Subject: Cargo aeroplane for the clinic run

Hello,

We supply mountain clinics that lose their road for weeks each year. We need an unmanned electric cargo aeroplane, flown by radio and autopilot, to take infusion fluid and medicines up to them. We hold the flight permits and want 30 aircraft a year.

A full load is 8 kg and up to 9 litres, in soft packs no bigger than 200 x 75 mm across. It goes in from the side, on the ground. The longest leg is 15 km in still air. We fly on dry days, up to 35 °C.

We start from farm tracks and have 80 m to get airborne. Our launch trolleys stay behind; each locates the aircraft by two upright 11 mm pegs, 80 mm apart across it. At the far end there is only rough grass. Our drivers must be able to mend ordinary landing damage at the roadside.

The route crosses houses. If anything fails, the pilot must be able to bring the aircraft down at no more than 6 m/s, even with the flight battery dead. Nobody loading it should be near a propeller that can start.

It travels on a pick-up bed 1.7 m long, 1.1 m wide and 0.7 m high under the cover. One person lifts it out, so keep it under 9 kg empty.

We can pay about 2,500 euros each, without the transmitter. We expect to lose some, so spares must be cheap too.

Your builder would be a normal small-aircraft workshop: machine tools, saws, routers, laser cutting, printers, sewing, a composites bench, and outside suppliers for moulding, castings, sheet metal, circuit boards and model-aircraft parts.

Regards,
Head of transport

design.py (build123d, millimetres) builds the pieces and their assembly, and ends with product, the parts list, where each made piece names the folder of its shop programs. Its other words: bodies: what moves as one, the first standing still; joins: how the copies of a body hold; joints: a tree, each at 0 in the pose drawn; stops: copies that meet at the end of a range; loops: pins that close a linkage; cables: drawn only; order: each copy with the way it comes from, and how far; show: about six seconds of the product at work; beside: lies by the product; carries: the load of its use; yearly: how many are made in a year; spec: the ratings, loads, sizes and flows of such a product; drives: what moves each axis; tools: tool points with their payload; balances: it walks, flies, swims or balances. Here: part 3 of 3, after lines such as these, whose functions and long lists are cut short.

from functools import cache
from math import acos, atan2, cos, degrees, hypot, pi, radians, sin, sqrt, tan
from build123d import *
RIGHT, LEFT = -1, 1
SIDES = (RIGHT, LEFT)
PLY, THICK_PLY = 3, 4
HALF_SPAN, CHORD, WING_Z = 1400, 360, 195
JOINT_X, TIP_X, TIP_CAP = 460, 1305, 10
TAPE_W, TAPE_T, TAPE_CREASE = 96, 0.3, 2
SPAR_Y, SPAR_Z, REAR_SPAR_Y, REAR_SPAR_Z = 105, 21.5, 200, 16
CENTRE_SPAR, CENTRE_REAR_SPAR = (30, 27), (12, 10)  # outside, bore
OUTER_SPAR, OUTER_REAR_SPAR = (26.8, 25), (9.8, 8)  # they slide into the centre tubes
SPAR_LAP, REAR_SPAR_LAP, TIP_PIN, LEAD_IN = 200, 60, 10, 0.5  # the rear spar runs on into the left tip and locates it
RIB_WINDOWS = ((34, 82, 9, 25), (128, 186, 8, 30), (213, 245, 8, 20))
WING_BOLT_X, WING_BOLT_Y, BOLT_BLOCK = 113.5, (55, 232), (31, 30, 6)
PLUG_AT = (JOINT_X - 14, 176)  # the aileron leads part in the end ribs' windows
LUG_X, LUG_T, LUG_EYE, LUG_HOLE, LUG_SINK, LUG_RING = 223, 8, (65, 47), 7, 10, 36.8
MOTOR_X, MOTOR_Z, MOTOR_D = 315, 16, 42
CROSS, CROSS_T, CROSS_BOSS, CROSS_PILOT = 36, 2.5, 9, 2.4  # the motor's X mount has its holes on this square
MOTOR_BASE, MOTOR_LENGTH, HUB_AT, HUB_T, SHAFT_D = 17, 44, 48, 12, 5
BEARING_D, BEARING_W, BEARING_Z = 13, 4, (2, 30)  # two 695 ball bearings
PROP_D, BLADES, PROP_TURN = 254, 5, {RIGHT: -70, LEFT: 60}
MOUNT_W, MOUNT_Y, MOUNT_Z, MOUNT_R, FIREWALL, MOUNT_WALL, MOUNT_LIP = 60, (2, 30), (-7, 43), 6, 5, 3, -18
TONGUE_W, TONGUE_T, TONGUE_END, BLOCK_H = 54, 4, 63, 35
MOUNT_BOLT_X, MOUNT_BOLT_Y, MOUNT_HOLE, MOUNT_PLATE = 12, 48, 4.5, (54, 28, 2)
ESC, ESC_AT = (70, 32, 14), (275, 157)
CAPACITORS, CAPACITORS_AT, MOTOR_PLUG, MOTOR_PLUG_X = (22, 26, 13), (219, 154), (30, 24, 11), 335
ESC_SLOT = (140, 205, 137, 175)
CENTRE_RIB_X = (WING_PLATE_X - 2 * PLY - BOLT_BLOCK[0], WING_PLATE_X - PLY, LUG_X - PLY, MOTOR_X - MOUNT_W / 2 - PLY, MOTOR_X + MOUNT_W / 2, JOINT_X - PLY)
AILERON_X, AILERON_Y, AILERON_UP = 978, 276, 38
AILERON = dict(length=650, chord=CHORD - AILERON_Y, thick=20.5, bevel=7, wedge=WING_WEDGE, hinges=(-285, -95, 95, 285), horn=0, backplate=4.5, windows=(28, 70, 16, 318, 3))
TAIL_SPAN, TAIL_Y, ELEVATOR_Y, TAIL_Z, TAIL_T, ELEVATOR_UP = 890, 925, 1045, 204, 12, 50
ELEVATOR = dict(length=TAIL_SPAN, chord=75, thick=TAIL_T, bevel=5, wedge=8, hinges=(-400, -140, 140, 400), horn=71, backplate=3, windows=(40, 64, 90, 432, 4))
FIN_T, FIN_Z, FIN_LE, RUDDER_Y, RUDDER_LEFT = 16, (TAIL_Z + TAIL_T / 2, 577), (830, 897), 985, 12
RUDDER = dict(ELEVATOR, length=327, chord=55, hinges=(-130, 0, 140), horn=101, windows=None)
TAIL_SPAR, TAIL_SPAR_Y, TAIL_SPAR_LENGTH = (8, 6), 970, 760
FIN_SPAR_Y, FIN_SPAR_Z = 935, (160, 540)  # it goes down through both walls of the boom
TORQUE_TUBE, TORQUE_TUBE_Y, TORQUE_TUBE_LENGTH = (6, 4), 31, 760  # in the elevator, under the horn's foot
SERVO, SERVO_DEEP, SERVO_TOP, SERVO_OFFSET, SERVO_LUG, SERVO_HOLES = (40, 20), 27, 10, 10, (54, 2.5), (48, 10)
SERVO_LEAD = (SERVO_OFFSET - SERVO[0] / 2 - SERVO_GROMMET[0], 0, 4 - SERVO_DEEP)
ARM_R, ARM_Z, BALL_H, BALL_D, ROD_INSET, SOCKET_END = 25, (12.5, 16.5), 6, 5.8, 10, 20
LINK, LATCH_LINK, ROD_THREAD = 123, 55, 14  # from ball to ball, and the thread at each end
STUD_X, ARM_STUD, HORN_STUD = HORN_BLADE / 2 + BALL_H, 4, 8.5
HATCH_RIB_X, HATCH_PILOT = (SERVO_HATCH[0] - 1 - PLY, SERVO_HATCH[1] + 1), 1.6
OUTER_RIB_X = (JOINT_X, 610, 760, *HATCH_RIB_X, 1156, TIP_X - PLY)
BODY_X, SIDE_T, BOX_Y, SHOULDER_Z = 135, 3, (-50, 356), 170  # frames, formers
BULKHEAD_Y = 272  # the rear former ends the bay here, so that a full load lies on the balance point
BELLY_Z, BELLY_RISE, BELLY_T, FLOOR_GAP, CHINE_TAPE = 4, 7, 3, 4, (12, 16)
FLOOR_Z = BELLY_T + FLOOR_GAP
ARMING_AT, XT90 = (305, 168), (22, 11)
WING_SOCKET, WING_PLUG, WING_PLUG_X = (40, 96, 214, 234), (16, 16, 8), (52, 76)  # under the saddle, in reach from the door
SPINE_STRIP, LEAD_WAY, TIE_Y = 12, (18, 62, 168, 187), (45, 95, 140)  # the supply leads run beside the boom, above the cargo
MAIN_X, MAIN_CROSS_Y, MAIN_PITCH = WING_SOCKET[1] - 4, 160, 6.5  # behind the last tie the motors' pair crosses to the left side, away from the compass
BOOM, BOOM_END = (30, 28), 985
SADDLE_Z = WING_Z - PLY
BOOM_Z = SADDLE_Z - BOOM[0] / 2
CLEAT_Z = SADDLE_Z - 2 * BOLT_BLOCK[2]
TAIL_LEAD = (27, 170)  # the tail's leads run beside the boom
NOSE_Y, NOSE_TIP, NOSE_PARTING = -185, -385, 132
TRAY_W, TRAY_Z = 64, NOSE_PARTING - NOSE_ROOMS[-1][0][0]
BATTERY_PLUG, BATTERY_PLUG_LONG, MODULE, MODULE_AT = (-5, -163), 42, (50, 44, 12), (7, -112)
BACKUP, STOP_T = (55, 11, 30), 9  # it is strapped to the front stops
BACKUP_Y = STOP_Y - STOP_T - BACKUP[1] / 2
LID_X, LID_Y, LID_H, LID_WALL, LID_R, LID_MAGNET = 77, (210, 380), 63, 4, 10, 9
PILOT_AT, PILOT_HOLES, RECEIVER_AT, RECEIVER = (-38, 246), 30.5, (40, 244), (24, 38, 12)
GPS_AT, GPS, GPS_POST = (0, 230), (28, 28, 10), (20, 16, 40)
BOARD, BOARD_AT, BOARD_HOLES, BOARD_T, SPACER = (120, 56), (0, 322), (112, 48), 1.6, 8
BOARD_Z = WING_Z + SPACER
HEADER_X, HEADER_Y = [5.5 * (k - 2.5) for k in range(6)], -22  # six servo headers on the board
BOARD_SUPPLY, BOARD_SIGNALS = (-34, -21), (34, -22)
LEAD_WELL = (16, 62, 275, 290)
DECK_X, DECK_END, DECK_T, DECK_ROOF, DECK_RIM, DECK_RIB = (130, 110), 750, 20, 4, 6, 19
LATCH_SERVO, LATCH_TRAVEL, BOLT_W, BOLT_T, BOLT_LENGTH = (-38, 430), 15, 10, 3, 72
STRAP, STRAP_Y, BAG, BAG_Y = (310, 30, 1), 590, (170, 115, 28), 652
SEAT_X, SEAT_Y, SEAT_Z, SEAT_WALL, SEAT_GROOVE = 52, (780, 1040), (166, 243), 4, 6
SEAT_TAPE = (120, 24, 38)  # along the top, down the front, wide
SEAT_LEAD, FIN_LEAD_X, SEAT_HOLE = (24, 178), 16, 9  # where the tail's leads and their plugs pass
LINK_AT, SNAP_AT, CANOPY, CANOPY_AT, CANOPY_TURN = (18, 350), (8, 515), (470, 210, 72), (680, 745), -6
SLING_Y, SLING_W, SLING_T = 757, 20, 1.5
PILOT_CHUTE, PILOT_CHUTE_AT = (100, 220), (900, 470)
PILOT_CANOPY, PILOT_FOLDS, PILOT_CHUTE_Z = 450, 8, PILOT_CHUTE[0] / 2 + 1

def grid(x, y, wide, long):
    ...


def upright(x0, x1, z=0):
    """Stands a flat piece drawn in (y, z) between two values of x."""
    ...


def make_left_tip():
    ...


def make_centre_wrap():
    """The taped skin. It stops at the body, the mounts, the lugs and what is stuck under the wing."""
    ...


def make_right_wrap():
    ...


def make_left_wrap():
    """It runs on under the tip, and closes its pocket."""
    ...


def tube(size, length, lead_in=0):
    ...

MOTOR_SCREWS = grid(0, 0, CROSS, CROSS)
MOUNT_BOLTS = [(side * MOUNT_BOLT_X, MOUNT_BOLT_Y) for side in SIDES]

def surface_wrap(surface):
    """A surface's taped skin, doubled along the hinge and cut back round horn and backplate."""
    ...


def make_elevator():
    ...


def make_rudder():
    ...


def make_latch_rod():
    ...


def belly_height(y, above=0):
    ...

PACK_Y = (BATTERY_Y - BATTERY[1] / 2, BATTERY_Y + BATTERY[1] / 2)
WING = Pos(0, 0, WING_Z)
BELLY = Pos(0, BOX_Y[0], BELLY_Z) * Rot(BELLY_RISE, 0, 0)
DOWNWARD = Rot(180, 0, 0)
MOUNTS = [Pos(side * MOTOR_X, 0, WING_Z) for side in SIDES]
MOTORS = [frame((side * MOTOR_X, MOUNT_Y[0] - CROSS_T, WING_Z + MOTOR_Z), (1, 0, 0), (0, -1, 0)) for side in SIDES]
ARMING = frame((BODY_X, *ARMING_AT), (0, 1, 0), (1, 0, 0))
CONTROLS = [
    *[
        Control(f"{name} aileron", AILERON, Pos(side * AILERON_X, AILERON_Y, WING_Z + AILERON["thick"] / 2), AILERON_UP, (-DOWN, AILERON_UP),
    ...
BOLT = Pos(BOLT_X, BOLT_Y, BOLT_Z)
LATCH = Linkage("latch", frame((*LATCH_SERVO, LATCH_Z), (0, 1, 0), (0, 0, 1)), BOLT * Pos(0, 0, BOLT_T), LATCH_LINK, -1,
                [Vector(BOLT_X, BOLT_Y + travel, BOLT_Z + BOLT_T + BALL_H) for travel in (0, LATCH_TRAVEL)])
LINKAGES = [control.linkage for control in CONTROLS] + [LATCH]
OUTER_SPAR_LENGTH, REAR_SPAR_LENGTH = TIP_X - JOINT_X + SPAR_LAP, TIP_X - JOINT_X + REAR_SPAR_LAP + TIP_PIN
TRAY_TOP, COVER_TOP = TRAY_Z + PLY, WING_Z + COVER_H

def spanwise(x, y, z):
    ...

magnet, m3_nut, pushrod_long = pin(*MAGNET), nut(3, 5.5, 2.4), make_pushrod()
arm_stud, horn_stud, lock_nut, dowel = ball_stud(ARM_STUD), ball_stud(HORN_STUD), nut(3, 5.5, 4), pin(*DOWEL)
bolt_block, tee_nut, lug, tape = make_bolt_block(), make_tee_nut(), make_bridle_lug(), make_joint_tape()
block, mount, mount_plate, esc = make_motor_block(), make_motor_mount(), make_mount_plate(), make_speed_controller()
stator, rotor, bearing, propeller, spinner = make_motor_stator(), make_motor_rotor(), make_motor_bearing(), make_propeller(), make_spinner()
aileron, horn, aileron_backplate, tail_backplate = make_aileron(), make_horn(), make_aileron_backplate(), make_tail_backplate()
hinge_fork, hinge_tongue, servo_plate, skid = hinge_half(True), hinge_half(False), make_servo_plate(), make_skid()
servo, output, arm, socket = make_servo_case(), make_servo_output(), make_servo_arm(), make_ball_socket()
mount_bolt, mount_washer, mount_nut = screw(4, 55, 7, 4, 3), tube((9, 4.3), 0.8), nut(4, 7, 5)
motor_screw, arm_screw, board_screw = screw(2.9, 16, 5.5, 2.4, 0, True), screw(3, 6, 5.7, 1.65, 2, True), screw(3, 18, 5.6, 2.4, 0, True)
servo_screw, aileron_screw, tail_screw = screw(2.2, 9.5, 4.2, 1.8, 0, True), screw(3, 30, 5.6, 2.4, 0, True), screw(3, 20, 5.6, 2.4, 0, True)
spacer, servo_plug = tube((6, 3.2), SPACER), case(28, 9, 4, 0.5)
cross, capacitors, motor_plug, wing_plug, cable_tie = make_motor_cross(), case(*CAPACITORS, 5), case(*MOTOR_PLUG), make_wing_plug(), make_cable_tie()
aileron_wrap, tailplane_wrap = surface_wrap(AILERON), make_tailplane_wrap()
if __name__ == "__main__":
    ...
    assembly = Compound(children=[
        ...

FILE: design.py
        Pos(TIP_X, 0, WING_Z) * make_left_tip(),  # Left tip-1
        WING * make_centre_wrap(),  # Centre wrap-1
        Pos(-JOINT_X, 0, WING_Z) * make_right_wrap(),  # Right wrap-1
        Pos(JOINT_X, 0, WING_Z) * make_left_wrap(),  # Left wrap-1
        *[upright(side * JOINT_X - TAPE_W / 2, side * JOINT_X + TAPE_W / 2, WING_Z) * tape for side in SIDES],  # Joint tape
        *[Pos(side * PLUG_AT[0], PLUG_AT[1], WING_Z + RIB_WINDOWS[1][2]) * servo_plug for side in SIDES],  # Aileron plug
        *[place * block for place in MOUNTS],  # Motor block
        *[place * mount for place in MOUNTS],  # Motor mount
        *[place * Pos(0, MOUNT_BOLT_Y, BLOCK_H + TONGUE_T) * mount_plate for place in MOUNTS],  # Mount plate
        *[place * Pos(*at, BLOCK_H + TONGUE_T + MOUNT_PLATE[2]) * mount_bolt for place in MOUNTS for at in MOUNT_BOLTS],  # Mount bolt
        *[place * Pos(*at, -TONGUE_T) * DOWNWARD * mount_washer for place in MOUNTS for at in MOUNT_BOLTS],  # Mount washer
        *[place * Pos(*at, -TONGUE_T - 0.8) * DOWNWARD * mount_nut for place in MOUNTS for at in MOUNT_BOLTS],  # Mount nut
        *[place * stator for place in MOTORS],  # Motor stator
        *[place * rotor for place in MOTORS],  # Motor rotor
        *[place * Pos(0, 0, z) * bearing for place in MOTORS for z in BEARING_Z],  # Motor bearing
        *[place * Pos(0, 0, -CROSS_T) * cross for place in MOTORS],  # Motor cross
        *[place * Pos(*at, 0) * motor_screw for place in MOTORS for at in MOTOR_SCREWS],  # Motor screw
        *[place * Pos(0, 0, HUB_AT) * Rot(0, 0, PROP_TURN[side]) * propeller for place, side in zip(MOTORS, SIDES)],  # Propeller
        *[place * Pos(0, 0, HUB_AT + HUB_T) * spinner for place in MOTORS],  # Spinner
        *[Pos(side * ESC_AT[0], ESC_AT[1], WING_Z - ESC[2]) * esc for side in SIDES],  # Speed controller
        *[Pos(side * CAPACITORS_AT[0], CAPACITORS_AT[1], WING_Z - CAPACITORS[2]) * capacitors for side in SIDES],  # Capacitor pack
        *[Pos(side * MOTOR_PLUG_X, ESC_AT[1], WING_Z - MOTOR_PLUG[2]) * motor_plug for side in SIDES],  # Motor plug
        *[control.place * aileron for control in CONTROLS[:2]],  # Aileron
        CONTROLS[2].place * make_elevator(),  # Elevator-1
        CONTROLS[3].place * make_rudder(),  # Rudder-1
        CONTROLS[2].place * spanwise(-TORQUE_TUBE_LENGTH / 2, TORQUE_TUBE_Y, (TORQUE_TUBE[0] - TAIL_T) / 2) * tube(TORQUE_TUBE, TORQUE_TUBE_LENGTH),  # Torque tube-1
        *[control.place * aileron_wrap for control in CONTROLS[:2]],  # Aileron wrap
        CONTROLS[2].place * surface_wrap(ELEVATOR),  # Elevator wrap-1
        CONTROLS[3].place * surface_wrap(RUDDER),  # Rudder wrap-1
        *[control.hinge * Pos(x, 0, 0) * hinge_fork for control in CONTROLS for x in control.surface["hinges"]],  # Hinge fork
        *[control.place * Pos(x, 0, 0) * hinge_tongue for control in CONTROLS for x in control.surface["hinges"]],  # Hinge tongue
        *[control.horn * horn for control in CONTROLS[:2]],  # Aileron horn
        *[control.horn * horn for control in CONTROLS[2:]],  # Tail horn
        *[control.backplate * aileron_backplate for control in CONTROLS[:2]],  # Aileron backplate
        *[control.backplate * tail_backplate for control in CONTROLS[2:]],  # Tail backplate
        *[place * aileron_screw for control in CONTROLS[:2] for place in control.screws],  # Aileron horn screw
        *[place * tail_screw for control in CONTROLS[2:] for place in control.screws],  # Tail horn screw

        *[place * lock_nut for control in CONTROLS for place in control.nuts],  # Horn nut
        *[control.nut * lock_nut for control in CONTROLS],  # Stud nut
        *[linkage.servo * Pos(SERVO_OFFSET, 0, 0) * servo_plate for linkage in LINKAGES],  # Servo plate
        *[linkage.servo * servo for linkage in LINKAGES],  # Servo
        *[linkage.arm * output for linkage in LINKAGES],  # Servo output
        *[linkage.arm * arm for linkage in LINKAGES],  # Servo arm
        *[linkage.arm * Pos(0, 0, ARM_Z[1]) * arm_screw for linkage in LINKAGES],  # Arm screw
        *[linkage.servo * Pos(*at, SERVO_LUG[1]) * servo_screw for linkage in LINKAGES for at in grid(SERVO_OFFSET, 0, *SERVO_HOLES)],  # Servo screw
        *[place * arm_stud for place in [*[linkage.studs[0] for linkage in LINKAGES], LATCH.studs[1]]],  # Short stud
        *[control.linkage.studs[1] * horn_stud for control in CONTROLS],  # Horn stud
        *[place * socket for linkage in LINKAGES for place in linkage.sockets],  # Ball socket
        *[place * Pos(SOCKET_END, 0, 0) * Rot(0, 90, 0) * m3_nut for linkage in LINKAGES for place in linkage.sockets],  # Rod nut
        *[linkage.rod * pushrod_long for linkage in LINKAGES[:4]],  # Pushrod
        LATCH.rod * make_latch_rod(),  # Latch rod-1
    ])

# The product


def made(material, finish, folder=None):
    return {"material": material, "finish": finish, "folder": folder}


def bought(name, finish, grams, material, *threads):
    piece = {"bought": name, "finish": finish, "grams": grams, "material": material}
    return {**piece, "threads": list(threads)} if threads else piece


def thread(male, d, start, end):
    return {"male": male, "d": d, "pitch": {3: 0.5, 6: 1}[d], "from": start, "to": end}


def carbon(size, length, note=""):
    grams = round(0.00122 * (size[0] ** 2 - size[1] ** 2) * length)
    return bought(f"carbon fibre tube {size[0]} x {size[1]} x {length}{note}", "black plastic", grams, "carbon fibre")


def taped(finish, long, round_about):
    """Packing tape, laps included, weighs 45 g a square metre."""
    return bought("packing tape 50 wide", finish, round(45e-6 * long * round_about, 1), "fabric")


# The flying surfaces carry their skin of packing tape as pieces, as do the nose, the box's lower edges and the tail seat; on the rest of the body and the left tip, where it carries no load, it is only a finish
WHITE, GREY, CREAM, TAN = "#e9e9ec plastic", "#d2d1d1 plastic", "#e9e1b9 plastic", "#dcae82 plastic"
MOTOR = "outrunner motor 4250, 500 rpm/V, 22.2 V 45 A 1000 W, on two 695 ball bearings, with X mount"
SERVO_UNIT = "standard servo 40 x 20, 6 V 2 A at stall, 1.2 N m, rated for 4.8 to 7.4 V, metal gears 300:1, ball-bearing output, potentiometer"
HINGE, BALL_LINK, ARMING_SET = "nylon hinge point 3.2 with steel pin", "M3 ball link", "XT90-S arming switch, panel socket and loop plug, 90 A"
PIECES = {
    **{name: made("foam", GREY) for name in ("Centre shell", "Centre skin", "Right shell", "Right skin", "Right tip", "Upper nose", "Lower nose", "Battery hatch", "Fairing", "Right side", "Left side", "Belly", "Skid", "Rear wall", "Cargo door", "Deck", "Satellite post")},
    **{name: made("foam", CREAM) for name in ("Left shell", "Left skin", "Left tip", "Lid")},
    **{name: made("foam", WHITE) for name in ("Aileron", "Elevator", "Rudder", "Tailplane", "Tailplane skin", "Fin", "Fin skin", "Latch cover")},
    **{name: made("foam", TAN) for name in ("Right cheek", "Left cheek")},
    **{name: made("plywood", "plywood") for name in ("Cargo floor", "Floor beam", "Nose former", "Wing former", "Rear former", "Side frame", "Wing cleat", "Saddle", "Battery tray", "Tray beam")},
    **{name: made("plywood", "plywood") for name in ("Side hatch", "Hatch grip", "Centre rib", "Outer rib", "Servo hatch", "Wing plate", "Bolt block")},
    **{name: made("aluminium 6061-T6", "aluminium") for name in ("Bridle lug", "Mount plate")},
    **{name: made("PETG", WHITE) for name in ("Aileron backplate", "Tail backplate", "Latch guide")},
    "Latch bolt": {**made("aluminium 6061-T6", "aluminium"), "threads": [thread(False, 3, [0, 0, 0], [0, 0, BOLT_T])]},
    **{name: made("spruce", "spruce") for name in ("Motor block", "Hatch block")},
    "Motor mount": made("ASA", "#b3123f plastic"),  # the motor's foot runs too warm for PETG
    "Servo plate": made("PETG", "black plastic"),
    "Aileron horn": made("PETG", WHITE, "horn"),
    "Tail horn": made("PETG", "#2f8a55 plastic", "horn"),
    "Pushrod": made("stainless steel 304", "stainless steel"),
    "Latch rod": made("stainless steel 304", "stainless steel"),
    "Parachute strap": made("fabric", "white fabric"),
    "Servo board": made("FR4", "green plastic"),
    "Boom": carbon(BOOM, BOOM_END, ", drilled across"),
    "Centre spar": carbon(CENTRE_SPAR, 2 * JOINT_X),
    "Centre rear spar": carbon(CENTRE_REAR_SPAR, 2 * JOINT_X),
    "Outer spar": carbon(OUTER_SPAR, OUTER_SPAR_LENGTH, ", ground to telescope, ends chamfered"),
    "Outer rear spar": carbon(OUTER_REAR_SPAR, REAR_SPAR_LENGTH, ", ground to telescope, ends chamfered"),
    "Tailplane spar": carbon(TAIL_SPAR, TAIL_SPAR_LENGTH),
    "Fin spar": carbon(TAIL_SPAR, FIN_SPAR_Z[1] - FIN_SPAR_Z[0]),
    "Torque tube": carbon(TORQUE_TUBE, TORQUE_TUBE_LENGTH, ", braided"),
    "Centre wrap": taped(GREY, 2 * JOINT_X - BODY_X, 2 * CHORD),
    "Right wrap": taped(GREY, HALF_SPAN - JOINT_X, CHORD + AILERON_Y),
    "Left wrap": taped(CREAM, TIP_X - JOINT_X, CHORD + AILERON_Y),
    "Nose wrap": taped(GREY, NOSE_Y - NOSE_TIP, 2 * BODY_X),
    "Chine tape": taped(WHITE, BOX_Y[1] - BOX_Y[0], sum(CHINE_TAPE)),
    "Seat tape": taped(GREY, sum(SEAT_TAPE[:2]), SEAT_TAPE[2]),
    "Tailplane wrap": taped(WHITE, TAIL_SPAN / 2 - SEAT_X, 2 * (ELEVATOR_Y - TAIL_Y)),
    "Fin wrap": taped(WHITE, FIN_Z[1] - SEAT_Z[1], 2 * RUDDER_Y - sum(FIN_LE)),
    **{f"{name} wrap": taped(WHITE, surface["length"], 2 * surface["chord"]) for name, surface in (("Aileron", AILERON), ("Elevator", ELEVATOR), ("Rudder", RUDDER))},
    "Joint tape": bought("glass filament tape 96 wide", "#dfe2ea plastic", 14, "fabric"),
    "Motor stator": bought(MOTOR, "#e8eaee paint", 110, "aluminium"),
    "Motor cross": bought(MOTOR, "black paint", 7, "aluminium"),
    "Motor rotor": bought(MOTOR, "#14284b paint", 85, "steel", thread(True, 6, [0, 0, HUB_AT + HUB_T - 2], [0, 0, HUB_AT + HUB_T + 12])),
    "Motor bearing": bought(MOTOR, "steel", 2.5, "steel"),
    "Propeller": bought("five-blade propeller 10 x 8 in", "black plastic", 38, "PA6-GF30"),
    "Spinner": bought("spinner nut M6", "#1c3a6b paint", 14, "aluminium", thread(False, 6, [0, 0, 0], [0, 0, 15])),
    "Speed controller": bought("brushless speed controller 22.2 V 60 A, sensorless, with electric brake", "black plastic", 58, "aluminium"),
    "Capacitor pack": bought("capacitor pack, two low-ESR 1000 uF 35 V, for long battery leads", "black plastic", 10, "plastic"),
    "Motor plug": bought("MR60 three-pole plug and socket, keyed, 60 A", "yellow plastic", 8, "PA6"),
    "Wing socket": bought("twin XT60 socket, keyed, 2 x 60 A", "yellow plastic", 12, "PA6"),
    "Wing plug": bought("XT60 plug, keyed, 60 A", "yellow plastic", 3.5, "PA6"),
    "Servo": bought(SERVO_UNIT, "black plastic", 50, "PA6-GF30"),
    "Servo output": bought(SERVO_UNIT, "brass", 3, "brass", thread(False, 3, [0, 0, 8], [0, 0, ARM_Z[1] - 1.1])),
    "Servo arm": bought("aluminium servo arm 25T x 25", "black paint", 3, "aluminium", thread(False, 3, [ARM_R, 0, ARM_Z[0]], [ARM_R, 0, ARM_Z[1]])),
    "Short stud": bought(BALL_LINK, "steel", 1.4, "steel", thread(True, 3, [0, 0, 0], [0, 0, -ARM_STUD])),
    "Horn stud": bought(BALL_LINK, "steel", 1.6, "steel", thread(True, 3, [0, 0, 0], [0, 0, -HORN_STUD])),
    "Ball socket": bought(BALL_LINK, "black plastic", 0.6, "PA6", thread(False, 3, [ROD_INSET - 2, 0, 0], [SOCKET_END, 0, 0])),
    "Hinge fork": bought(HINGE, WHITE, 0.3, "PA6"),
    "Hinge tongue": bought(HINGE, WHITE, 0.2, "PA6"),
    "Battery": bought("lithium polymer battery 6S 22.2 V 14 Ah 15C, with balance lead, protection and thermistor", "#2563b0 plastic", 1750, "plastic"),
    "Backup battery": bought("lithium iron phosphate receiver battery 2S 6.6 V 0.5 Ah 10C, with protection and thermistor", "grey plastic", 30, "plastic"),
    "Battery plug": bought("XT90 plug and socket, keyed, 90 A", "yellow plastic", 15, "PA6"),
    "Arming socket": bought(ARMING_SET, "yellow plastic", 9, "PA6"),
    "Arming plug": bought(ARMING_SET, "red plastic", 10, "PA6"),
    "Power module": bought("power module 22.2 V 120 A, with current sensor, fuse and 5 V output", "black plastic", 30, "plastic"),
    "Flight controller": bought("flight controller board 5 V 1 W, 30.5 mm holes, with gyro and barometer", "#17408b plastic", 10, "FR4"),
    "Receiver": bought("radio receiver 6.6 V 0.3 W, eight channels, with failsafe", "black plastic", 12, "ABS"),
    "Satellite module": bought("satellite receiver with compass 5 V 0.3 W", "black plastic", 16, "ABS"),
    "Aileron plug": bought("three-pin servo plug and socket 2.54, keyed", "black plastic", 1.5, "PA6"),
    "Battery strap": bought("hook-and-loop strap 20 with buckle", "black fabric", 7, "fabric"),
    "Backup strap": bought("hook-and-loop strap 10 with buckle", "black fabric", 1.5, "fabric"),
    "Cargo strap": bought("webbing strap 25 with cam buckle", "black fabric", 16, "fabric"),
    "Cable tie": bought("hook-and-loop cable tie 10 x 200", "black fabric", 0.8, "fabric"),
    "Canopy": bought("annular ripstop parachute 2.4 m with pulled-down apex and lines, drag coefficient 2.2", "#f4560e fabric", 280, "fabric"),
    "Pilot chute": bought(f"spring-loaded ripstop pilot chute {PILOT_CANOPY}, drag coefficient 0.7, with its spring of {PILOT_CHUTE[0]} sewn in", "#f4560e fabric", 45, "fabric"),
    "Canopy bag": bought("parachute container with four flaps, 170 x 115 x 60 when closed, 1.2 litres", "white fabric", 25, "fabric"),
    "Tail sling": bought("sewn webbing sling 20 with eye, 2 kN", "black fabric", 4, "fabric"),
    "Snap link": bought("oval snap link 5", "aluminium", 6, "aluminium"),
    "Nose dowel": bought("beech dowel 3 x 16", "beech", 0.1, "beech"),
    "Riser link": bought("oval rigging link 7", "black paint", 12, "aluminium"),
    "Tee nut": bought("pronged tee nut M6", "zinc steel", 3.5, "steel", thread(False, 6, [0, 0, -5.5], [0, 0, 1.3])),
    "Spacer": bought("nylon spacer 6 x 3.2 x 8", WHITE, 0.2, "PA6"),
    "Damper": bought("rubber damping spacer 6 x 3.2 x 8", "black rubber", 0.2, "rubber"),
    **{name: {"bought": "MAGNET 8x3"} for name in ("Door magnet", "Hatch magnet", "Nose magnet", "Lid magnet", "Cover magnet")},
    # Wing bolts, arm screws and short studs go in with thread-locking compound
    **{name: {"bought": standard} for name, standard in {
        "Wing bolt": "ISO4762 M6x30", "Wing washer": "ISO7089 M6", "Mount washer": "ISO7089 M4", "Mount nut": "ISO10511 M4",
        "Motor screw": "TAPPING 2.9x16", "Arm screw": "ISO7380 M3x6", "Rod nut": "ISO4032 M3",
        "Board screw": "ISO7045 M3x18", "Aileron horn screw": "ISO7045 M3x30", "Tail horn screw": "ISO7045 M3x20",
        "Board nut": "ISO10511 M3", "Horn nut": "ISO10511 M3", "Stud nut": "ISO10511 M3",
        "Servo screw": "TAPPING 2.2x9.5", "Hatch screw": "TAPPING 2.2x13", "Stop screw": "TAPPING 2.9x16",
    }.items()},
    "Mount bolt": {"bought": "ISO4762 M4x55", "finish": "blackened steel"},
}
for name, piece in PIECES.items():
    if "folder" in piece:
        piece["folder"] = piece["folder"] or name.lower().replace(" ", "_")
for name, link in (("Pushrod", LINK), ("Latch rod", LATCH_LINK)):
    PIECES[name]["threads"] = [thread(True, 3, [0, 0, z], [0, 0, z + ROD_THREAD]) for z in (ROD_INSET, link - ROD_INSET - ROD_THREAD)]


def copies(name, first, count=1):
    return [f"{name}-{first + k}" for k in range(count)]


def joined(how, host, *guests):
    return [[guest, host, how] for guest in guests]


def put(what, way, travel):
    return {"put": [what] if isinstance(what, str) else what, "from": [round(c, 4) for c in way], "travel": travel}


def wound(*what):
    return {"put": list(what), "in_place": "wound"}


def group(name, first, *steps):
    return {"group": name, "steps": [{"put": [first] if isinstance(first, str) else first}, *steps]}


def axes(place):
    plane = Plane(place)
    return plane.x_dir, plane.y_dir, plane.z_dir


X, Y, Z = Vector(1, 0, 0), Vector(0, 1, 0), Vector(0, 0, 1)
NAMES = {RIGHT: "Right", LEFT: "Left"}
SURFACES = ["Aileron-1", "Aileron-2", "Elevator-1", "Rudder-1"]
HINGE_HOSTS = ["Right shell-1", "Left shell-1", "Tailplane-1", "Fin-1"]
SURFACE_WRAPS = [copy.replace("-", " wrap-") for copy in SURFACES]
RODS = [*copies("Pushrod", 1, 4), "Latch rod-1"]
FAR_STUDS = [*copies("Horn stud", 1, 4), "Short stud-6"]


def hinges(half, k):
    return copies(f"Hinge {half}", 1 + sum(len(control.surface["hinges"]) for control in CONTROLS[:k]), len(CONTROLS[k].surface["hinges"]))


def fittings(k):
    """A surface's horn, backplate and two screws."""
    kind, n = ("Aileron", k) if k < 2 else ("Tail", k - 2)
    return f"{kind} horn-{n + 1}", f"{kind} backplate-{n + 1}", copies(f"{kind} horn screw", 2 * n + 1, 2)


BODIES, JOINTS, LOOPS, DRIVES, JOINS = {"airframe": []}, [], [], [], []
for k, side in enumerate(SIDES):
    name = f"{NAMES[side].lower()} propeller"
    BODIES[name] = [f"{piece}-{k + 1}" for piece in ("Motor rotor", "Propeller", "Spinner")]
    JOINTS.append({"name": name, "type": "hinge", "on": "airframe", "moves": name, "at": MOTORS[k].position, "axis": -Y})
    DRIVES.append({"joint": name, "by": [f"Motor stator-{k + 1}", f"Motor rotor-{k + 1}"], "rated": 0.8, "peak": 1.0, "speed": 60000, "brake": False})
for k, linkage in enumerate(LINKAGES):
    name = linkage.name
    BODIES[f"{name} arm"] = [f"Servo output-{k + 1}", f"Servo arm-{k + 1}", f"Arm screw-{k + 1}", f"Short stud-{k + 1}"]
    BODIES[f"{name} rod"] = [RODS[k], *copies("Ball socket", 2 * k + 1, 2), *copies("Rod nut", 2 * k + 1, 2)]
    JOINTS.append({"name": f"{name} servo", "type": "hinge", "on": "airframe", "moves": f"{name} arm", "at": linkage.servo.position, "axis": axes(linkage.servo)[2], "range": linkage.range})
    JOINTS.append({"name": f"{name} link", "type": "ball", "on": f"{name} arm", "moves": f"{name} rod", "at": linkage.balls[0], "axis": linkage.way})
    LOOPS.append({"between": [f"{name} rod", name], "type": "ball", "at": linkage.balls[1], "axis": linkage.way})
    DRIVES.append({"joint": f"{name} servo", "by": [f"Servo-{k + 1}", f"Servo output-{k + 1}"], "rated": 1.0, "peak": 1.2, "speed": 350, "brake": False})
for k, control in enumerate(CONTROLS):
    horn_copy, backplate_copy, screw_copies = fittings(k)
    BODIES[control.name] = [SURFACES[k], SURFACE_WRAPS[k], *hinges("tongue", k), horn_copy, backplate_copy, *screw_copies, *copies("Horn nut", 2 * k + 1, 2), FAR_STUDS[k], f"Stud nut-{k + 1}"]
    JOINTS.append({"name": control.name, "type": "hinge", "on": "airframe", "moves": control.name, "at": control.hinge.position, "axis": axes(control.hinge)[0], "range": control.range})
    JOINS += joined("glue", HINGE_HOSTS[k], *hinges("fork", k)) + joined("glue", SURFACES[k], SURFACE_WRAPS[k], *hinges("tongue", k))
BODIES["elevator"].append("Torque tube-1")
BODIES["latch"] = ["Latch bolt-1", FAR_STUDS[4]]
JOINTS.append({"name": "latch", "type": "slide", "on": "airframe", "moves": "latch", "at": BOLT.position, "axis": Y, "range": [0, LATCH_TRAVEL]})
BODIES["arming plug"] = ["Arming plug-1"]
JOINTS.append({"name": "arming plug", "type": "slide", "on": "airframe", "moves": "arming plug", "at": ARMING.position, "axis": X, "range": [0, 15], "loose": True})

FORMERS, RIBS = ["Nose former-1", "Wing former-1", "Rear former-1"], len(OUTER_RIB_X)
for host, *guests in (
    ("Cargo floor-1", "Nose former-1", "Rear former-1", *copies("Floor beam", 1, 2), *copies("Skid", 1, 2)),
    ("Saddle-1", *FORMERS[1:], "Boom-1", "Deck-1", "Wing socket-1", "Receiver-1", "Satellite post-1", *copies("Lid magnet", 5, 2)),
    ("Satellite post-1", "Satellite module-1"),
    ("Boom-1", *FORMERS[1:], "Deck-1", "Tail sling-1", "Fin spar-1", "Right cheek-1", "Left cheek-1"),
    ("Belly-1", "Nose former-1", "Rear former-1", "Rear wall-1"),
    *[(f"Side frame-{k + 1}", *FORMERS, "Cargo floor-1", "Saddle-1", "Belly-1", *copies("Wing cleat", 2 * k + 1, 2), "Lower nose-1", "Upper nose-1") for k in (0, 1)],
    *[(f"{NAMES[side]} side-1", f"Side frame-{k + 1}", f"Chine tape-{k + 1}", "Belly-1", "Fairing-1", "Rear wall-1", "Lower nose-1", "Upper nose-1") for k, side in enumerate(SIDES)],
    *[(f"Floor beam-{k}", f"Skid-{k}") for k in (1, 2)],
    *[(f"Wing cleat-{k}", f"Bolt block-{k + 4}") for k in range(1, 5)],
    ("Side frame-2", "Arming socket-1", *copies("Door magnet", 5, 4)),
    ("Cargo door-1", *copies("Door magnet", 1, 4)),
    ("Rear wall-1", "Deck-1"),
    ("Wing former-1", "Fairing-1"),
    ("Nose former-1", "Lower nose-1", "Battery tray-1", *copies("Tray beam", 1, 2), "Fairing-1"),
    ("Battery tray-1", *copies("Tray beam", 1, 2), "Battery plug-1", "Power module-1"),
    ("Lower nose-1", "Upper nose-1", "Battery tray-1", *copies("Tray beam", 1, 2), *copies("Nose dowel", 1, 2), *copies("Hatch magnet", 5, 2), *copies("Nose magnet", 5, 4)),
    ("Upper nose-1", "Fairing-1", *copies("Hatch magnet", 7, 2)),
    ("Battery hatch-1", "Nose wrap-1", *copies("Nose magnet", 1, 4)),
    ("Side hatch-1", "Hatch grip-1", *copies("Hatch magnet", 1, 4)),
    ("Lid-1", *copies("Lid magnet", 1, 4)),
    ("Deck-1", "Servo plate-5", "Latch guide-1", *copies("Lid magnet", 7, 2), *copies("Cover magnet", 3, 2)),
    ("Latch cover-1", *copies("Cover magnet", 1, 2)),
    ("Parachute strap-1", "Deck-1", "Canopy bag-1"),  # only the strap's middle is stuck down, and the bag's floor is sewn to it
    ("Right cheek-1", "Left cheek-1", "Tailplane-1", "Fin-1", "Seat tape-1", "Servo plate-3"),
    ("Left cheek-1", "Tailplane-1", "Fin-1"),
    ("Tailplane-1", "Tailplane spar-1", *copies("Tailplane skin", 1, 2), *copies("Tailplane wrap", 1, 2)),
    ("Elevator-1", "Torque tube-1"),
    ("Fin-1", "Fin spar-1", "Fin skin-1", "Fin wrap-1", "Servo plate-4"),
    ("Centre spar-1", *copies("Centre rib", 1, 12), *copies("Bridle lug", 1, 2)),
    ("Centre rear spar-1", *copies("Centre rib", 1, 12)),
    ("Centre shell-1", *copies("Centre rib", 1, 12), "Wing plate-1", *copies("Centre skin", 1, 2), "Centre wrap-1"),
    ("Centre wrap-1", *copies("Joint tape", 1, 2)),
    ("Wing plate-1", *copies("Bolt block", 1, 4), *copies("Centre rib", 1, 2), *copies("Centre rib", 7, 2)),
):
    JOINS += joined("glue", host, *guests)
for k, side in enumerate(SIDES):
    ribs = copies("Outer rib", RIBS * k + 1, RIBS)
    JOINS += joined("glue", f"{NAMES[side]} skin-1", *ribs) + joined("glue", f"Servo hatch-{k + 1}", f"Servo plate-{k + 1}")
    JOINS += [[block, ribs[OUTER_RIB_X.index(x)], "glue"] for block, x in zip(copies("Hatch block", 2 * k + 1, 2), HATCH_RIB_X)]
    JOINS += [[block, rib_copy, "glue"] for block in copies("Bolt block", 2 * k + 1, 2) for rib_copy in copies("Centre rib", 6 * k + 1, 2)]
    JOINS += joined("glue", f"Outer spar-{k + 1}", *ribs) + joined("glue", f"Outer rear spar-{k + 1}", *ribs)
    JOINS += joined("glue", f"{NAMES[side]} shell-1", *ribs, f"{NAMES[side]} skin-1", f"{NAMES[side]} tip-1", f"{NAMES[side]} wrap-1")
    JOINS += joined("glue", f"{NAMES[side]} wrap-1", f"Joint tape-{k + 1}") + joined("press", "Wing socket-1", f"Wing plug-{k + 1}")
    JOINS += joined("glue", f"Motor block-{k + 1}", *copies("Centre rib", 6 * k + 4, 2))
    JOINS += joined("glue", f"Centre skin-{k + 1}", f"Speed controller-{k + 1}", f"Capacitor pack-{k + 1}", f"Motor plug-{k + 1}", *copies("Centre rib", 6 * k + 3, 4))
    JOINS += joined("glue", f"Bridle lug-{k + 1}", f"Centre rib-{6 * k + 3}") + joined("glue", f"Centre rib-{6 * k + 6}", f"Aileron plug-{k + 1}")
    JOINS += joined("magnet", f"Cover magnet-{k + 3}", f"Cover magnet-{k + 1}")
    JOINS += joined("tie", f"Battery strap-{k + 1}", "Battery-1", "Battery tray-1") + joined("tie", f"Cargo strap-{k + 1}", "Cargo floor-1")
for k in range(1, 5):
    JOINS += [[f"{name} magnet-{k}", f"{name} magnet-{k + 4}", "magnet"] for name in ("Door", "Hatch", "Nose", "Lid")]
    JOINS += joined("press", f"Bolt block-{k}", f"Tee nut-{k}")  # it holds by its prongs, not by the fit
JOINS += [["Boom-1", tie, "tie"] for tie in copies("Cable tie", 1, len(TIE_Y))] + joined("tie", "Backup strap-1", "Backup battery-1", *copies("Tray beam", 1, 2))
JOINS += joined("rests", "Lid-1", "Riser link-1") + joined("rests", "Latch cover-1", "Snap link-1")  # their cords hold them in flight


def servo_steps(k):
    out = axes(LINKAGES[k].servo)[2]
    return [put([f"Servo-{k + 1}", f"Servo output-{k + 1}"], out, 45), put(copies("Servo screw", 4 * k + 1, 4), out, 20), put(f"Servo arm-{k + 1}", out, 15), put(f"Arm screw-{k + 1}", out, 15)]


def link_group(k, *more):
    way = LINKAGES[k].way
    ends = [f"Ball socket-{2 * k + 1}", f"Short stud-{k + 1}"], [f"Ball socket-{2 * k + 2}", FAR_STUDS[k]]
    return group(f"link {k + 1}", RODS[k], put(f"Rod nut-{2 * k + 1}", -way, 20), put(f"Rod nut-{2 * k + 2}", way, 20), put(ends[0], -way, 20), put(ends[1], way, 20), *more)


def surface_steps(k):
    """Hinge points, surface, horn and pushrod. The rudder's two studs cross, so its horn comes with the rod."""
    _, aft, top = axes(CONTROLS[k].place)
    horn_copy, backplate_copy, screw_copies = fittings(k)
    out, stud_way = axes(LINKAGES[k].servo)[2], axes(LINKAGES[k].studs[1])[2]
    taped_up = group(f"surface {k + 1}", SURFACES[k], *[put("Torque tube-1", -top, 15)] * (CONTROLS[k].name == "elevator"), wound(SURFACE_WRAPS[k]))
    hung = [*[put(list(pair), Y, 25) for pair in zip(hinges("fork", k), hinges("tongue", k))], taped_up, put(f"@surface {k + 1}", aft, 40)]
    screwed, locked = [put(backplate_copy, top, 25), put(screw_copies, top, 35), put(copies("Horn nut", 2 * k + 1, 2), -top, 8)], put(f"Stud nut-{k + 1}", -stud_way, 8)
    if CONTROLS[k].name == "rudder":
        return [*hung, link_group(k, put(horn_copy, -stud_way, 15), locked), put(f"@link {k + 1}", out, 30), *screwed]
    return [*hung, put(horn_copy, -top, 30), *screwed, link_group(k), put(f"@link {k + 1}", out, 30), locked]


def panel_steps(k, side):
    """A panel's glue sets while it is plugged into the centre section, which is the jig for its two spars."""
    out, name, n = X * side, NAMES[side], k + 1
    return [
        group(f"{name} panel", f"Outer spar-{n}",
              *[put(copy, out, TIP_X - x + 10) for copy, x in zip(copies("Outer rib", RIBS * k + 1, RIBS), OUTER_RIB_X)], put(f"Outer rear spar-{n}", out, 940),
              put(copies("Hatch block", 2 * k + 1, 2), -Z, 20), put(f"{name} shell-1", Z, 60), put(f"{name} skin-1", -Z, 30), put(f"{name} tip-1", out, 30), wound(f"{name} wrap-1"),
              group(f"servo {n}", f"Servo plate-{n}", *servo_steps(k), put(f"Servo hatch-{n}", -Z, 25)), put(f"@servo {n}", -Z, 45), put(copies("Hatch screw", 4 * k + 1, 4), -Z, 20),
              *surface_steps(k)),
        put(f"@{name} panel", out, SPAR_LAP + 20),
        wound(f"Joint tape-{n}"),
    ]


def motor_steps(k):
    n, pair = k + 1, 2 * k + 1
    return [
        group(f"motor {n}", f"Motor mount-{n}", put([f"Motor stator-{n}", f"Motor rotor-{n}", f"Motor cross-{n}", *copies("Motor bearing", pair, 2)], -Y, 30), put(copies("Motor screw", 4 * k + 1, 4), -Y, 70)),
        put(f"@motor {n}", -Y, 80), put(f"Mount plate-{n}", Z, 20), put(copies("Mount bolt", pair, 2), Z, 70),
        put(copies("Mount washer", pair, 2), -Z, 20), put(copies("Mount nut", pair, 2), -Z, 20), put([f"Speed controller-{n}", f"Capacitor pack-{n}", f"Motor plug-{n}"], -Z, 30),
    ]


_, ALONG, UP = axes(BELLY)
ORDER = [
    {"put": ["Cargo floor-1"]},
    put(copies("Floor beam", 1, 2), -UP, 30), put("Nose former-1", -ALONG, 20), put("Rear former-1", ALONG, 20),
    {"put": copies("Cargo strap", 1, 2), "in_place": "threaded"},
    put("Side frame-1", -X, 30), put("Wing former-1", X, 20), put(copies("Wing cleat", 1, 2), X, 20),
    group("left frame", "Side frame-2", put(copies("Wing cleat", 3, 2), -X, 20)), put("@left frame", X, 40), put(copies("Bolt block", 5, 4), Z, 20),
    put("Belly-1", -UP, 30), put(copies("Skid", 1, 2), -UP, 50),
    group("boom", "Boom-1", put("Tail sling-1", Y, BOOM_END - SLING_Y + 10)), put("@boom", Z, 40),
    group("saddle", "Saddle-1",
          put(copies("Spacer", 1, 4) + copies("Damper", 1, 4), Z, 20), put(["Servo board-1", "Flight controller-1"], Z, 30),
          put(copies("Board screw", 1, 8), Z, 30), put(copies("Board nut", 1, 8), -Z, 15),
          put(["Receiver-1", "Satellite post-1", *copies("Lid magnet", 5, 2)], Z, 30), put("Satellite module-1", Z, 20), put("Wing socket-1", -Z, 30)),
    put("@saddle", Z, 40), {"put": copies("Cable tie", 1, len(TIE_Y)), "in_place": "tied"},
    put("Right side-1", -X, 30), put("Left side-1", X, 30), wound(*copies("Chine tape", 1, 2)), put(copies("Door magnet", 5, 4), X, 20),
    put(["Arming socket-1", "Arming plug-1"], X, 30),  # the plug is pulled again until launch
    put("Rear wall-1", -Z, 40),
    group("deck", "Deck-1",
          put(copies("Lid magnet", 7, 2) + copies("Cover magnet", 3, 2), Z, 15), put("Servo plate-5", -Z, 30), *servo_steps(4),
          put("Latch guide-1", Z, 20), put("Latch bolt-1", Y, 100), put("Stop screw-1", Z, 25), link_group(4), put("@link 5", Z, 25),
          put("Parachute strap-1", Z, 20), put("Canopy bag-1", Z, 40)),
    put("@deck", Z, 60),
    group("nose", "Lower nose-1",
          put(copies("Tray beam", 1, 2), Z, 70), put("Battery tray-1", Z, 50), put(["Battery plug-1", "Power module-1"], Z, 50),
          put(copies("Nose magnet", 5, 4) + copies("Nose dowel", 1, 2), Z, 20)),
    put("@nose", -Y, 30), put("Upper nose-1", Z, 90), put("Fairing-1", Z, 50), put(copies("Hatch magnet", 5, 4), -X, 20),
    group("fin", "Fin-1", put("Fin spar-1", X, 20), put("Fin skin-1", X, 20), wound("Fin wrap-1"), put("Servo plate-4", -X, 20), *servo_steps(3), *surface_steps(3)),
    put("@fin", Z, 60), put("Left cheek-1", X, 60), put("Right cheek-1", -X, 60), wound("Seat tape-1"), put("Servo plate-3", -X, 20),
    group("tailplane", "Tailplane-1", put("Tailplane spar-1", -Z, 20), put(copies("Tailplane skin", 1, 2), -Z, 20), wound(*copies("Tailplane wrap", 1, 2))),
    put("@tailplane", Y, 130), *servo_steps(2), *surface_steps(2),
    group("centre section", "Centre spar-1",
          *[put(copy, X * side, JOINT_X - x + 10) for k, side in enumerate(SIDES)
            for x, copy in sorted([*zip(CENTRE_RIB_X, copies("Centre rib", 6 * k + 1, 6)), (LUG_X, f"Bridle lug-{k + 1}")])],
          put("Centre rear spar-1", X, 2 * JOINT_X + 10), put("Wing plate-1", -Z, 20), put(copies("Bolt block", 1, 4), Z, 45), put(copies("Tee nut", 1, 4), Z, 45),
          put(copies("Motor block", 1, 2), -Y, 80), *[put(f"Aileron plug-{k + 1}", X * side, 35) for k, side in enumerate(SIDES)],
          put("Centre shell-1", Z, 70), put(copies("Centre skin", 1, 2), -Z, 30), wound("Centre wrap-1"),
          *motor_steps(0), *motor_steps(1)),
    put("@centre section", Z, 80), put(copies("Wing washer", 1, 4), -Z, 200), put(copies("Wing bolt", 1, 4), -Z, 215),
    {"put": copies("Wing plug", 1, 2), "path": [[0, -15, 0], [0, 0, -60], [BODY_X, 0, 0]]},  # pushed home by a hand through the door
    *[step for k, side in enumerate(SIDES) for step in panel_steps(k, side)],
    put("Backup battery-1", Z, 60), {"put": ["Backup strap-1"], "in_place": "tied"}, put("Battery-1", Z, 60), {"put": copies("Battery strap", 1, 2), "in_place": "threaded"},
    group("battery hatch", "Battery hatch-1", wound("Nose wrap-1"), put(copies("Nose magnet", 1, 4), -Z, 15)), put("@battery hatch", Z, 80),
    group("cover", "Latch cover-1", put(copies("Cover magnet", 1, 2), -Z, 15)), put("@cover", Z, 40),
    put(copies("Propeller", 1, 2), -Y, 30), put(copies("Spinner", 1, 2), -Y, 20),
    group("lid", "Lid-1", put(copies("Lid magnet", 1, 4), -Z, 15)), put("@lid", Z, 70),
    group("hatch", "Side hatch-1", put("Hatch grip-1", -X, 10), put(copies("Hatch magnet", 1, 4), X, 15)), put("@hatch", -X, 20),
    group("door", "Cargo door-1", put(copies("Door magnet", 1, 4), -X, 15)), put("@door", X, 20),
    put(["Riser link-1", "Snap link-1"], Z, 30), put("Canopy-1", Z, 80), put("Pilot chute-1", Y, 100),
]


def lead(d, finish, *corners):
    """A cable through corners, each rounded to a little over three diameters."""
    points = [Vector(corner) for corner in corners]
    ways = [(b - a).normalized() for a, b in zip(points, points[1:])]
    through = [(points[0], ways[0])]
    for corner, before, after in zip(points[1:], ways, ways[1:]):
        back = 3.3 * d * tan(radians(before.get_angle(after)) / 2)
        through += [(corner - before * back, before), (corner + after * back, after)]
    return {"d": d, "finish": finish, "through": [["airframe", at, way] for at, way in [*through, (points[-1], ways[-1])]]}


def servo_lead(*corners):
    """Ground, supply and signal, side by side as a ribbon."""
    points = [Vector(corner) for corner in corners]
    ways = [(b - a).normalized() for a, b in zip(points, points[1:])]
    side = ways[0].cross(Z if abs(ways[0].Z) < 0.9 else Y).normalized()
    shifts = [side]
    for before, after in zip(ways, ways[1:]):
        shifts.append(side - before * (side.dot(after) / (1 + before.dot(after))))
        side = shifts[-1] - after * shifts[-1].dot(after)
    return [lead(CORE, finish, *[point + shift * (k * CORE) for point, shift in zip(points, [*shifts, side])]) for k, finish in ((-1, BLACK), (0, RED), (1, SIGNAL))]


CORE = 1.2
RED, BLACK, SIGNAL, CORD = "red rubber", "black rubber", "#b5651d plastic", "#e6e2d2 fabric"
WELL_Y, HOP_Z, PAD_Z = sum(LEAD_WELL[2:]) / 2, BOARD_Z + 26, BOARD_Z + BOARD_T
RUN_Z, UNDER_Z, INSIDE_Z, ESC_Z = SADDLE_Z - 9, SADDLE_Z - 13, WING_Z + 23, WING_Z - ESC[2] / 2
SOCKET_Z, MODULE_Z = SADDLE_Z - WING_PLUG[2] / 2, TRAY_TOP + MODULE[2] / 2
MODULE_Y = (MODULE_AT[1] - MODULE[1] / 2, MODULE_AT[1] + MODULE[1] / 2)
LEAD_EXIT = [(linkage.servo * Pos(SERVO_LEAD)).position for linkage in LINKAGES]


def up_and_over(x, z, end, hop=HOP_Z):
    """Up through the saddle, and over to a plug under the lid."""
    return (x, WELL_Y, z), (x, WELL_Y, hop), (*end[:2], hop), end


def on_board(x, y=HEADER_Y):
    return BOARD_AT[0] + x, BOARD_AT[1] + y, PAD_Z


def into_wing(side, start, y, x):
    """From under the wing up into it, and inboard to x."""
    return (side * start, y, ESC_Z), (side * (ESC_SLOT[1] - 3), y, ESC_Z), (side * ESC_SLOT[0], y, INSIDE_Z), (x, y, INSIDE_Z)


def wing_leads(k, side):
    leads, header, esc_x = [], HEADER_X[::-side], (ESC_AT[0] - ESC[0] / 2, ESC_AT[0] + ESC[0] / 2)
    signal_x, aileron_x = ((-50, -56), (34, 40))[k]
    for finish, y, pole in zip((RED, BLACK), ((156, 162), (151, 145))[k], SIDES):
        x = WING_PLUG_X[k] + 3.6 * pole
        leads.append(lead(4.5, finish, (side * esc_x[0], y, ESC_Z), (side * (CAPACITORS_AT[0] + CAPACITORS[0] / 2), y, ESC_Z)))
        leads.append(lead(4.5, finish, *into_wing(side, CAPACITORS_AT[0] - CAPACITORS[0] / 2, y, x), (x, y, SOCKET_Z), (x, WING_SOCKET[2] - WING_PLUG[1], SOCKET_Z)))
    leads.append(lead(2.2, SIGNAL, *into_wing(side, esc_x[0], 170, signal_x), (signal_x, 170, UNDER_Z), *up_and_over(signal_x, UNDER_Z, on_board(header[1]))))
    for n, finish in enumerate((RED, "yellow rubber", BLACK)):
        y, plug_x, low = ESC_AT[1] + 7 * (n - 1), (MOTOR_PLUG_X - MOTOR_PLUG[0] / 2, MOTOR_PLUG_X + MOTOR_PLUG[0] / 2), WING_Z + MOTOR_Z - MOTOR_D / 2
        x, foot = side * (plug_x[1] + 16 + 5 * n), (side * MOTOR_X, MOUNT_Y[0] - CROSS_T - 4 - 5 * n)
        leads.append(lead(4.5, finish, (side * esc_x[1], y, ESC_Z), (side * plug_x[0], y, ESC_Z)))
        leads.append(lead(4.5, finish, (side * plug_x[1], y, ESC_Z), (x, y, ESC_Z), (x, foot[1], low - 16), (*foot, low - 16), (*foot, low)))
    (x, y, z), (plug_x, plug_y), plug_z, rib_z = LEAD_EXIT[k], PLUG_AT, WING_Z + RIB_WINDOWS[1][2] + 2, WING_Z + 13
    slack = [(side * (JOINT_X + out), plug_y - ahead, rib_z) for out, ahead in ((110, 0), (110, 50), (60, 50), (60, 0))]
    leads += servo_lead((x, y, z), (x, y + 6, z), (x - side * 9, y + 6, z), (x - side * 18, plug_y, z), (x - side * 40, plug_y, z), *slack, (side * (plug_x + 26), plug_y, plug_z), (side * (plug_x + 14), plug_y, plug_z))
    leads += servo_lead((side * (plug_x - 14), plug_y, plug_z), (side * (plug_x - 26), plug_y, plug_z), (side * (plug_x - 46), plug_y + 3, rib_z),
                        (aileron_x, plug_y + 3, rib_z), (aileron_x, plug_y + 3, UNDER_Z), *up_and_over(aileron_x, UNDER_Z, on_board(header[0]), HOP_Z - 5))
    return leads


def along_boom(side, well_x, header):
    """From the tail seat, taped into the corner between boom and deck, to a header."""
    x, z = side * SEAT_LEAD[0], TAIL_LEAD[1]
    taped = [(side * (BOOM[0] / 2 + 4), y, WING_Z - DECK_T - 3) for y in (DECK_END, BOX_Y[1] + 60)]
    return ((x, SEAT_Y[0] + 60, SEAT_LEAD[1]), (x, SEAT_Y[0] - 8, SEAT_LEAD[1]), *taped, (x, BOX_Y[1] + 20, z), (x, BOX_Y[1] - 8, z), (well_x, BOX_Y[1] - 30, RUN_Z),
            *up_and_over(well_x, RUN_Z, on_board(HEADER_X[header]), HOP_Z + 5))


def from_nose(x, run_x, run_z=RUN_Z):
    """From the power module through the nose former, and up beside the boom."""
    return (x, MODULE_Y[1], MODULE_Z), (x, MODULE_Y[1] + 14, MODULE_Z), (run_x, -26, run_z)

def body_leads():
    (plug_x, plug_y), (arm_y, arm_z), terminal, (px, py) = BATTERY_PLUG, ARMING_AT, XT90[0] / 4, PILOT_AT
    plug_ends, plug_z, socket_x, pilot_z = (plug_y - BATTERY_PLUG_LONG / 2, plug_y + BATTERY_PLUG_LONG / 2), TRAY_TOP + XT90[1] / 2, BODY_X - 20, PAD_Z + 5
    (ex, ey, ez), (rx, ry, rz), (lx, ly, lz) = LEAD_EXIT[2:]
    (radio_x, radio_y), radio_z, leads = RECEIVER_AT, WING_Z + RECEIVER[2], []
    for finish, pole in zip((RED, BLACK), SIDES):
        x, turn_y = plug_x + pole * terminal, PACK_Y[1] + 21.5 + 3 * pole
        leads.append(lead(5.5, finish, (70 + 3 * pole, PACK_Y[1], plug_z + 6), (70 + 3 * pole, turn_y, plug_z + 6), (x, turn_y, plug_z), (x, plug_ends[0], plug_z)))
        leads.append(lead(5.5, finish, (x, plug_ends[1], plug_z), (x, MODULE_Y[0], plug_z)))
        leads.append(lead(1.8, finish, *from_nose(-13 + pole, -25 + pole), *up_and_over(-25 + pole, RUN_Z, on_board(BOARD_SUPPLY[0] + 1.98 * pole, BOARD_SUPPLY[1]), HOP_Z - 10)))
        x, front, low = -4 + pole, BACKUP_Y + BACKUP[1] / 2, TRAY_Z - 6
        leads.append(lead(1.4, finish, (x, front, TRAY_TOP + 1), (x, front + 4, TRAY_TOP + 1), (x, front + 10, low), (x, MODULE_Y[1] + 10, low), (x - 15, -22, UNDER_Z), (x - 17, -10, UNDER_Z),
                          *up_and_over(x - 17, UNDER_Z, (radio_x + 6 + pole, radio_y + 12, radio_z), HOP_Z + 12 - pole)))
    upper, behind, cross_y = SOCKET_Z - 2, WING_SOCKET[3] + 8, MAIN_CROSS_Y + MAIN_PITCH
    lower = upper - MAIN_PITCH
    return leads + [
        lead(5.5, RED, *from_nose(21.5, 21.5), (21.5, cross_y, RUN_Z), (MAIN_X - 3, cross_y, RUN_Z - 7), (MAIN_X, WING_SOCKET[2], lower), (MAIN_X, behind, lower),
             (MAIN_X, BULKHEAD_Y, arm_z), (MAIN_X, arm_y + terminal, arm_z), (socket_x, arm_y + terminal, arm_z)),
        lead(5.5, RED, (socket_x, arm_y - terminal, arm_z), (MAIN_X, arm_y - terminal, arm_z + MAIN_PITCH), (MAIN_X, BULKHEAD_Y, arm_z + MAIN_PITCH), (MAIN_X, behind, upper), (MAIN_X, WING_SOCKET[3], upper)),
        lead(5.5, BLACK, *from_nose(28, 28), (28, MAIN_CROSS_Y, RUN_Z), (MAIN_X, MAIN_CROSS_Y, RUN_Z - 1), (MAIN_X, WING_SOCKET[2], upper)),
        lead(2.4, BLACK, *from_nose(-16.5, -29), (-29, WELL_Y - 5, RUN_Z), (-29, WELL_Y - 5, HOP_Z), (px - 15.5, py + 4, HOP_Z), (px - 15.5, py + 4, pilot_z)),
        lead(3, "grey rubber", (px, py + 15.5, pilot_z), (px, py + 15.5, HOP_Z + 18), (*on_board(*BOARD_SIGNALS)[:2], HOP_Z + 18), on_board(*BOARD_SIGNALS)),
        lead(2, SIGNAL, (radio_x - 6, radio_y, radio_z), (radio_x - 6, radio_y, HOP_Z - 6), (px - 15.5, py - 4, HOP_Z - 6), (px - 15.5, py - 4, pilot_z)),
        lead(2.4, BLACK, (GPS_AT[0] - GPS[0] / 2, py - 15.5, WING_Z + GPS_POST[2] + GPS[2] / 2), (px, py - 15.5, WING_Z + GPS_POST[2] + GPS[2] / 2), (px, py - 15.5, pilot_z)),
        *servo_lead((ex, ey, ez), (ex, ey - 8, ez), (ex + 4, ey - 25, ez - 4), *along_boom(RIGHT, -36, 2)),
        *servo_lead((rx, ry, rz), (rx, ry, rz - 12), (FIN_LEAD_X, ry, SEAT_Z[1] + 12), (FIN_LEAD_X, ry, TAIL_Z), *along_boom(LEFT, 46, 3)),
        *servo_lead((lx, ly, lz), (lx, ly - 20, lz), (-TAIL_LEAD[0] - 3, BOX_Y[1] + 20, TAIL_LEAD[1]), (-TAIL_LEAD[0] - 3, BOX_Y[1] - 8, TAIL_LEAD[1]), (-43, BOX_Y[1] - 30, RUN_Z),
                    *up_and_over(-43, RUN_Z, (radio_x - 4, radio_y + 12, radio_z), HOP_Z + 9)),
    ]


# The parachute. Two wing legs of 365 and a tail leg of 730 meet in the riser link; taut, it stands 280 over the lugs at y = 115, so the aeroplane hangs level.
# The canopy is packed in the bag with the pilot chute pressed flat on top. An elastic cord runs from the boom over the whole length of the bag, through the strap's loops,
# on to the latch bolt. When the bolt lets it go, the flaps open, and the pilot chute springs out above the fin and draws the canopy after it. 16 kg sink at 5.1 m/s.
def rigging():
    (x, y), (snap_x, snap_y), top, seat = LINK_AT, SNAP_AT, WING_Z + LID_H + 3.5, SEAT_Z[1] + 2.2
    eye, lying, lug_z, sling_z, leads = STRAP[0] / 2 - 14, WING_Z + STRAP[2] + 1, WING_Z + LUG_EYE[1], BOOM_Z + BOOM[0] / 2 + SLING_T + 4, []
    for side, bight in zip(SIDES, ([], [(x + 34, y - 5, top)])):
        leads.append(lead(2, CORD, *[(side * (eye - inboard), STRAP_Y + aft, lying) for inboard, aft in ((0, -1), (34, -10), (34, 10), (0, 1))]))
        through_lug = [(side * (LUG_X + out), LUG_EYE[0], lug_z) for out in (LUG_T + 2, -9)]
        for twin in SIDES:
            leg = [*through_lug, (side * (LID_X + 4), 246 + 24 * side, top), *bight, (x + 4 + side * 7, y - 29, top)]
            leads.append(lead(2.5, CORD, *[(u, v + 1.6 * twin, w) for u, v, w in leg]))
    for twin in SIDES:
        leads.append(lead(3, CORD, (1.6 * twin, DECK_END + 3, SADDLE_Z + 1), (1.6 * twin, DECK_END + 3, lying + 8), (-50 + 2 * twin, 715, lying + 8), (-66 + 2 * twin, 660, lying + 1), (-58, 612, lying + 1)))
    return leads + [
        lead(11, "black fabric", (x - 5, y + 28, top + 2), (x - 10, y + 60, top - 6), (snap_x - 2, snap_y - 50, COVER_TOP + 7), (snap_x - 2, snap_y - 25, COVER_TOP + 6)),
        lead(9, "#c22a1c fabric", (snap_x + 2, snap_y + 25, COVER_TOP + 5), (10, 560, COVER_TOP + 7), (14, 700, COVER_TOP + 8), (22, SEAT_Y[0] - 4, seat + 3), (24, SEAT_Y[0] + 20, seat + 3)),
        lead(4, "#8d8455 fabric", (24, SEAT_Y[0] + 20, seat), (22, SEAT_Y[0] + 104, seat), (50, SEAT_Y[0] + 104, seat), (44, SEAT_Y[0] - 14, seat), (22, SEAT_Y[0] - 13, SEAT_Z[1] - 30),
             (5, SLING_Y + SLING_W / 2, sling_z + 3)),
        lead(4, CORD, (x + 2, y + 29, top), (LID_X, 420, COVER_TOP + 4), (DECK_X[0] + 6, 470, WING_Z + 6), (300, 620, 12), (CANOPY_AT[0] - CANOPY[0] / 2, CANOPY_AT[1] + 24, 5)),
        lead(3, CORD, (CANOPY_AT[0] + CANOPY[0] / 2 - 2, CANOPY_AT[1] - 24, 4), (PILOT_CHUTE_AT[0] + 30, 690, 2), (PILOT_CHUTE_AT[0] - 70, PILOT_CHUTE_AT[1], 2), (*PILOT_CHUTE_AT, PILOT_CHUTE_Z)),
    ]


# Rails:
#   22.2 V, 90 A peak: battery, XT90 plug, and at once the power module with its fuse; from there a 6 mm2 pair, tied along the boom, to the wing socket.
#     The arming switch lies in this pair's plus lead alone: with its plug pulled the motors are dead, and all else can be set up and tried.
#     The plus lead lies against the minus lead as far as the socket, and against its own return from there to the switch, so that no open loop upsets the compass.
#     Each motor: 30 A at full throttle and 45 A at most, from its 60 A speed controller through an MR60 plug and three 4 mm2 phase leads.
#     Each controller: a 4 mm2 pair with a capacitor pack and an XT60 plug, and a signal lead to the servo board.
#   6 V, twice 5 A: the servo board's two step-down converters, each with its fuse, fed from the module. One feeds right aileron and elevator, the other left aileron and rudder:
#     4 A each with both servos stalled. Each servo has one three-core lead, plugged on its header. The board's lamps are read with the lid off.
#   6.6 V (7.2 V freshly charged), 5 A: the backup battery, which alone feeds the receiver and, on the receiver's own channel, the latch servo (2.4 A at stall).
#     The pilot, or the receiver's failsafe, opens the parachute even with the main battery and all boards dead. Its plug at the receiver is its switch.
#   5 V, 1 A: the module's regulator, with its current and voltage signals, to the flight controller, which feeds the satellite module, reads the receiver
#     and sends six pulse signals to the servo board. The motors are sensorless; each servo has its own potentiometer; nothing has a mechanical brake.
CABLES = [*[cable for k, side in enumerate(SIDES) for cable in wing_leads(k, side)], *body_leads(), *rigging()]


def stick(roll, pitch, yaw):
    """Servo angles for the sticks, each from -1 to 1."""
    middle = [sum(linkage.range) / 2 for linkage in LINKAGES]
    reach = [(linkage.range[1] - linkage.range[0]) * 0.45 for linkage in LINKAGES]
    return {f"{linkage.name} servo": round(mid + way * far, 1) for linkage, mid, far, way in zip(LINKAGES, middle, reach, (roll, roll, pitch, yaw))}


SHOW = [
    {"move": {**stick(*sticks), "right propeller": 900 * (k + 1), "left propeller": 900 * (k + 1), "latch servo": LATCH.range[1]}, "seconds": 1.1, "steady": True}
    for k, sticks in enumerate(((0, 0, 0), (1, -0.3, 1), (-1, -0.3, -1), (0, 1, 0), (0, -1, 0)))
] + [{"move": {f"{linkage.name} servo": 0 for linkage in LINKAGES}, "seconds": 1}]

product = {
    "name": "Twin-motor foam cargo aeroplane",
    "yearly": 30,
    "pieces": PIECES,
    "bodies": BODIES,
    "joins": JOINS,
    "joints": JOINTS,
    "loops": LOOPS,
    "stops": [{"joint": "latch", "at": at, "between": ["Latch bolt-1", "Stop screw-1"]} for at in (0, LATCH_TRAVEL)],
    "drives": DRIVES,
    "tools": [{"on": "Cargo floor-1", "at": [0, SPAR_Y, belly_height(SPAR_Y, FLOOR_Z + PLY)], "payload_kg": 8}],  # all of it in the box, though a bulky load would not fit there
    "carries": [{"on": ["Cargo floor-1"], "newtons": 80}],
    "balances": True,  # it flies; with the canopy packed it balances at 33 % of the chord, and at 32 % with the bay full
    "beside": ["Canopy-1", "Pilot chute-1"],
    "cables": CABLES,
    "order": ORDER,
    "show": SHOW,
    # 7 kg without cargo is an estimate.
    "spec": {
        "grams": 7000, "size": [2 * HALF_SPAN, None, None], "volts": 22.2, "watts": 2000,
        "loads": [  # the cargo in a 3 g turn; a wing leg, the tail leg and a front wing bolt as the canopy opens at 5 g
            {"on": "Cargo floor-1", "newtons": 240, "way": [0, 0, -1]},
            {"on": "Bridle lug-2", "newtons": 530, "way": [-0.63, 0.14, 0.77], "at": [LUG_X + LUG_T / 2, LUG_EYE[0], WING_Z + LUG_EYE[1] + 3.5]},
            {"on": "Boom-1", "newtons": 150, "way": [0, -0.89, 0.45], "at": [0, SLING_Y + SLING_W / 2, SADDLE_Z]},
            {"on": "Wing cleat-3", "newtons": 220, "way": [0, 0, 1], "at": [WING_BOLT_X, WING_BOLT_Y[0], CLEAT_Z]},
        ],
    },
}
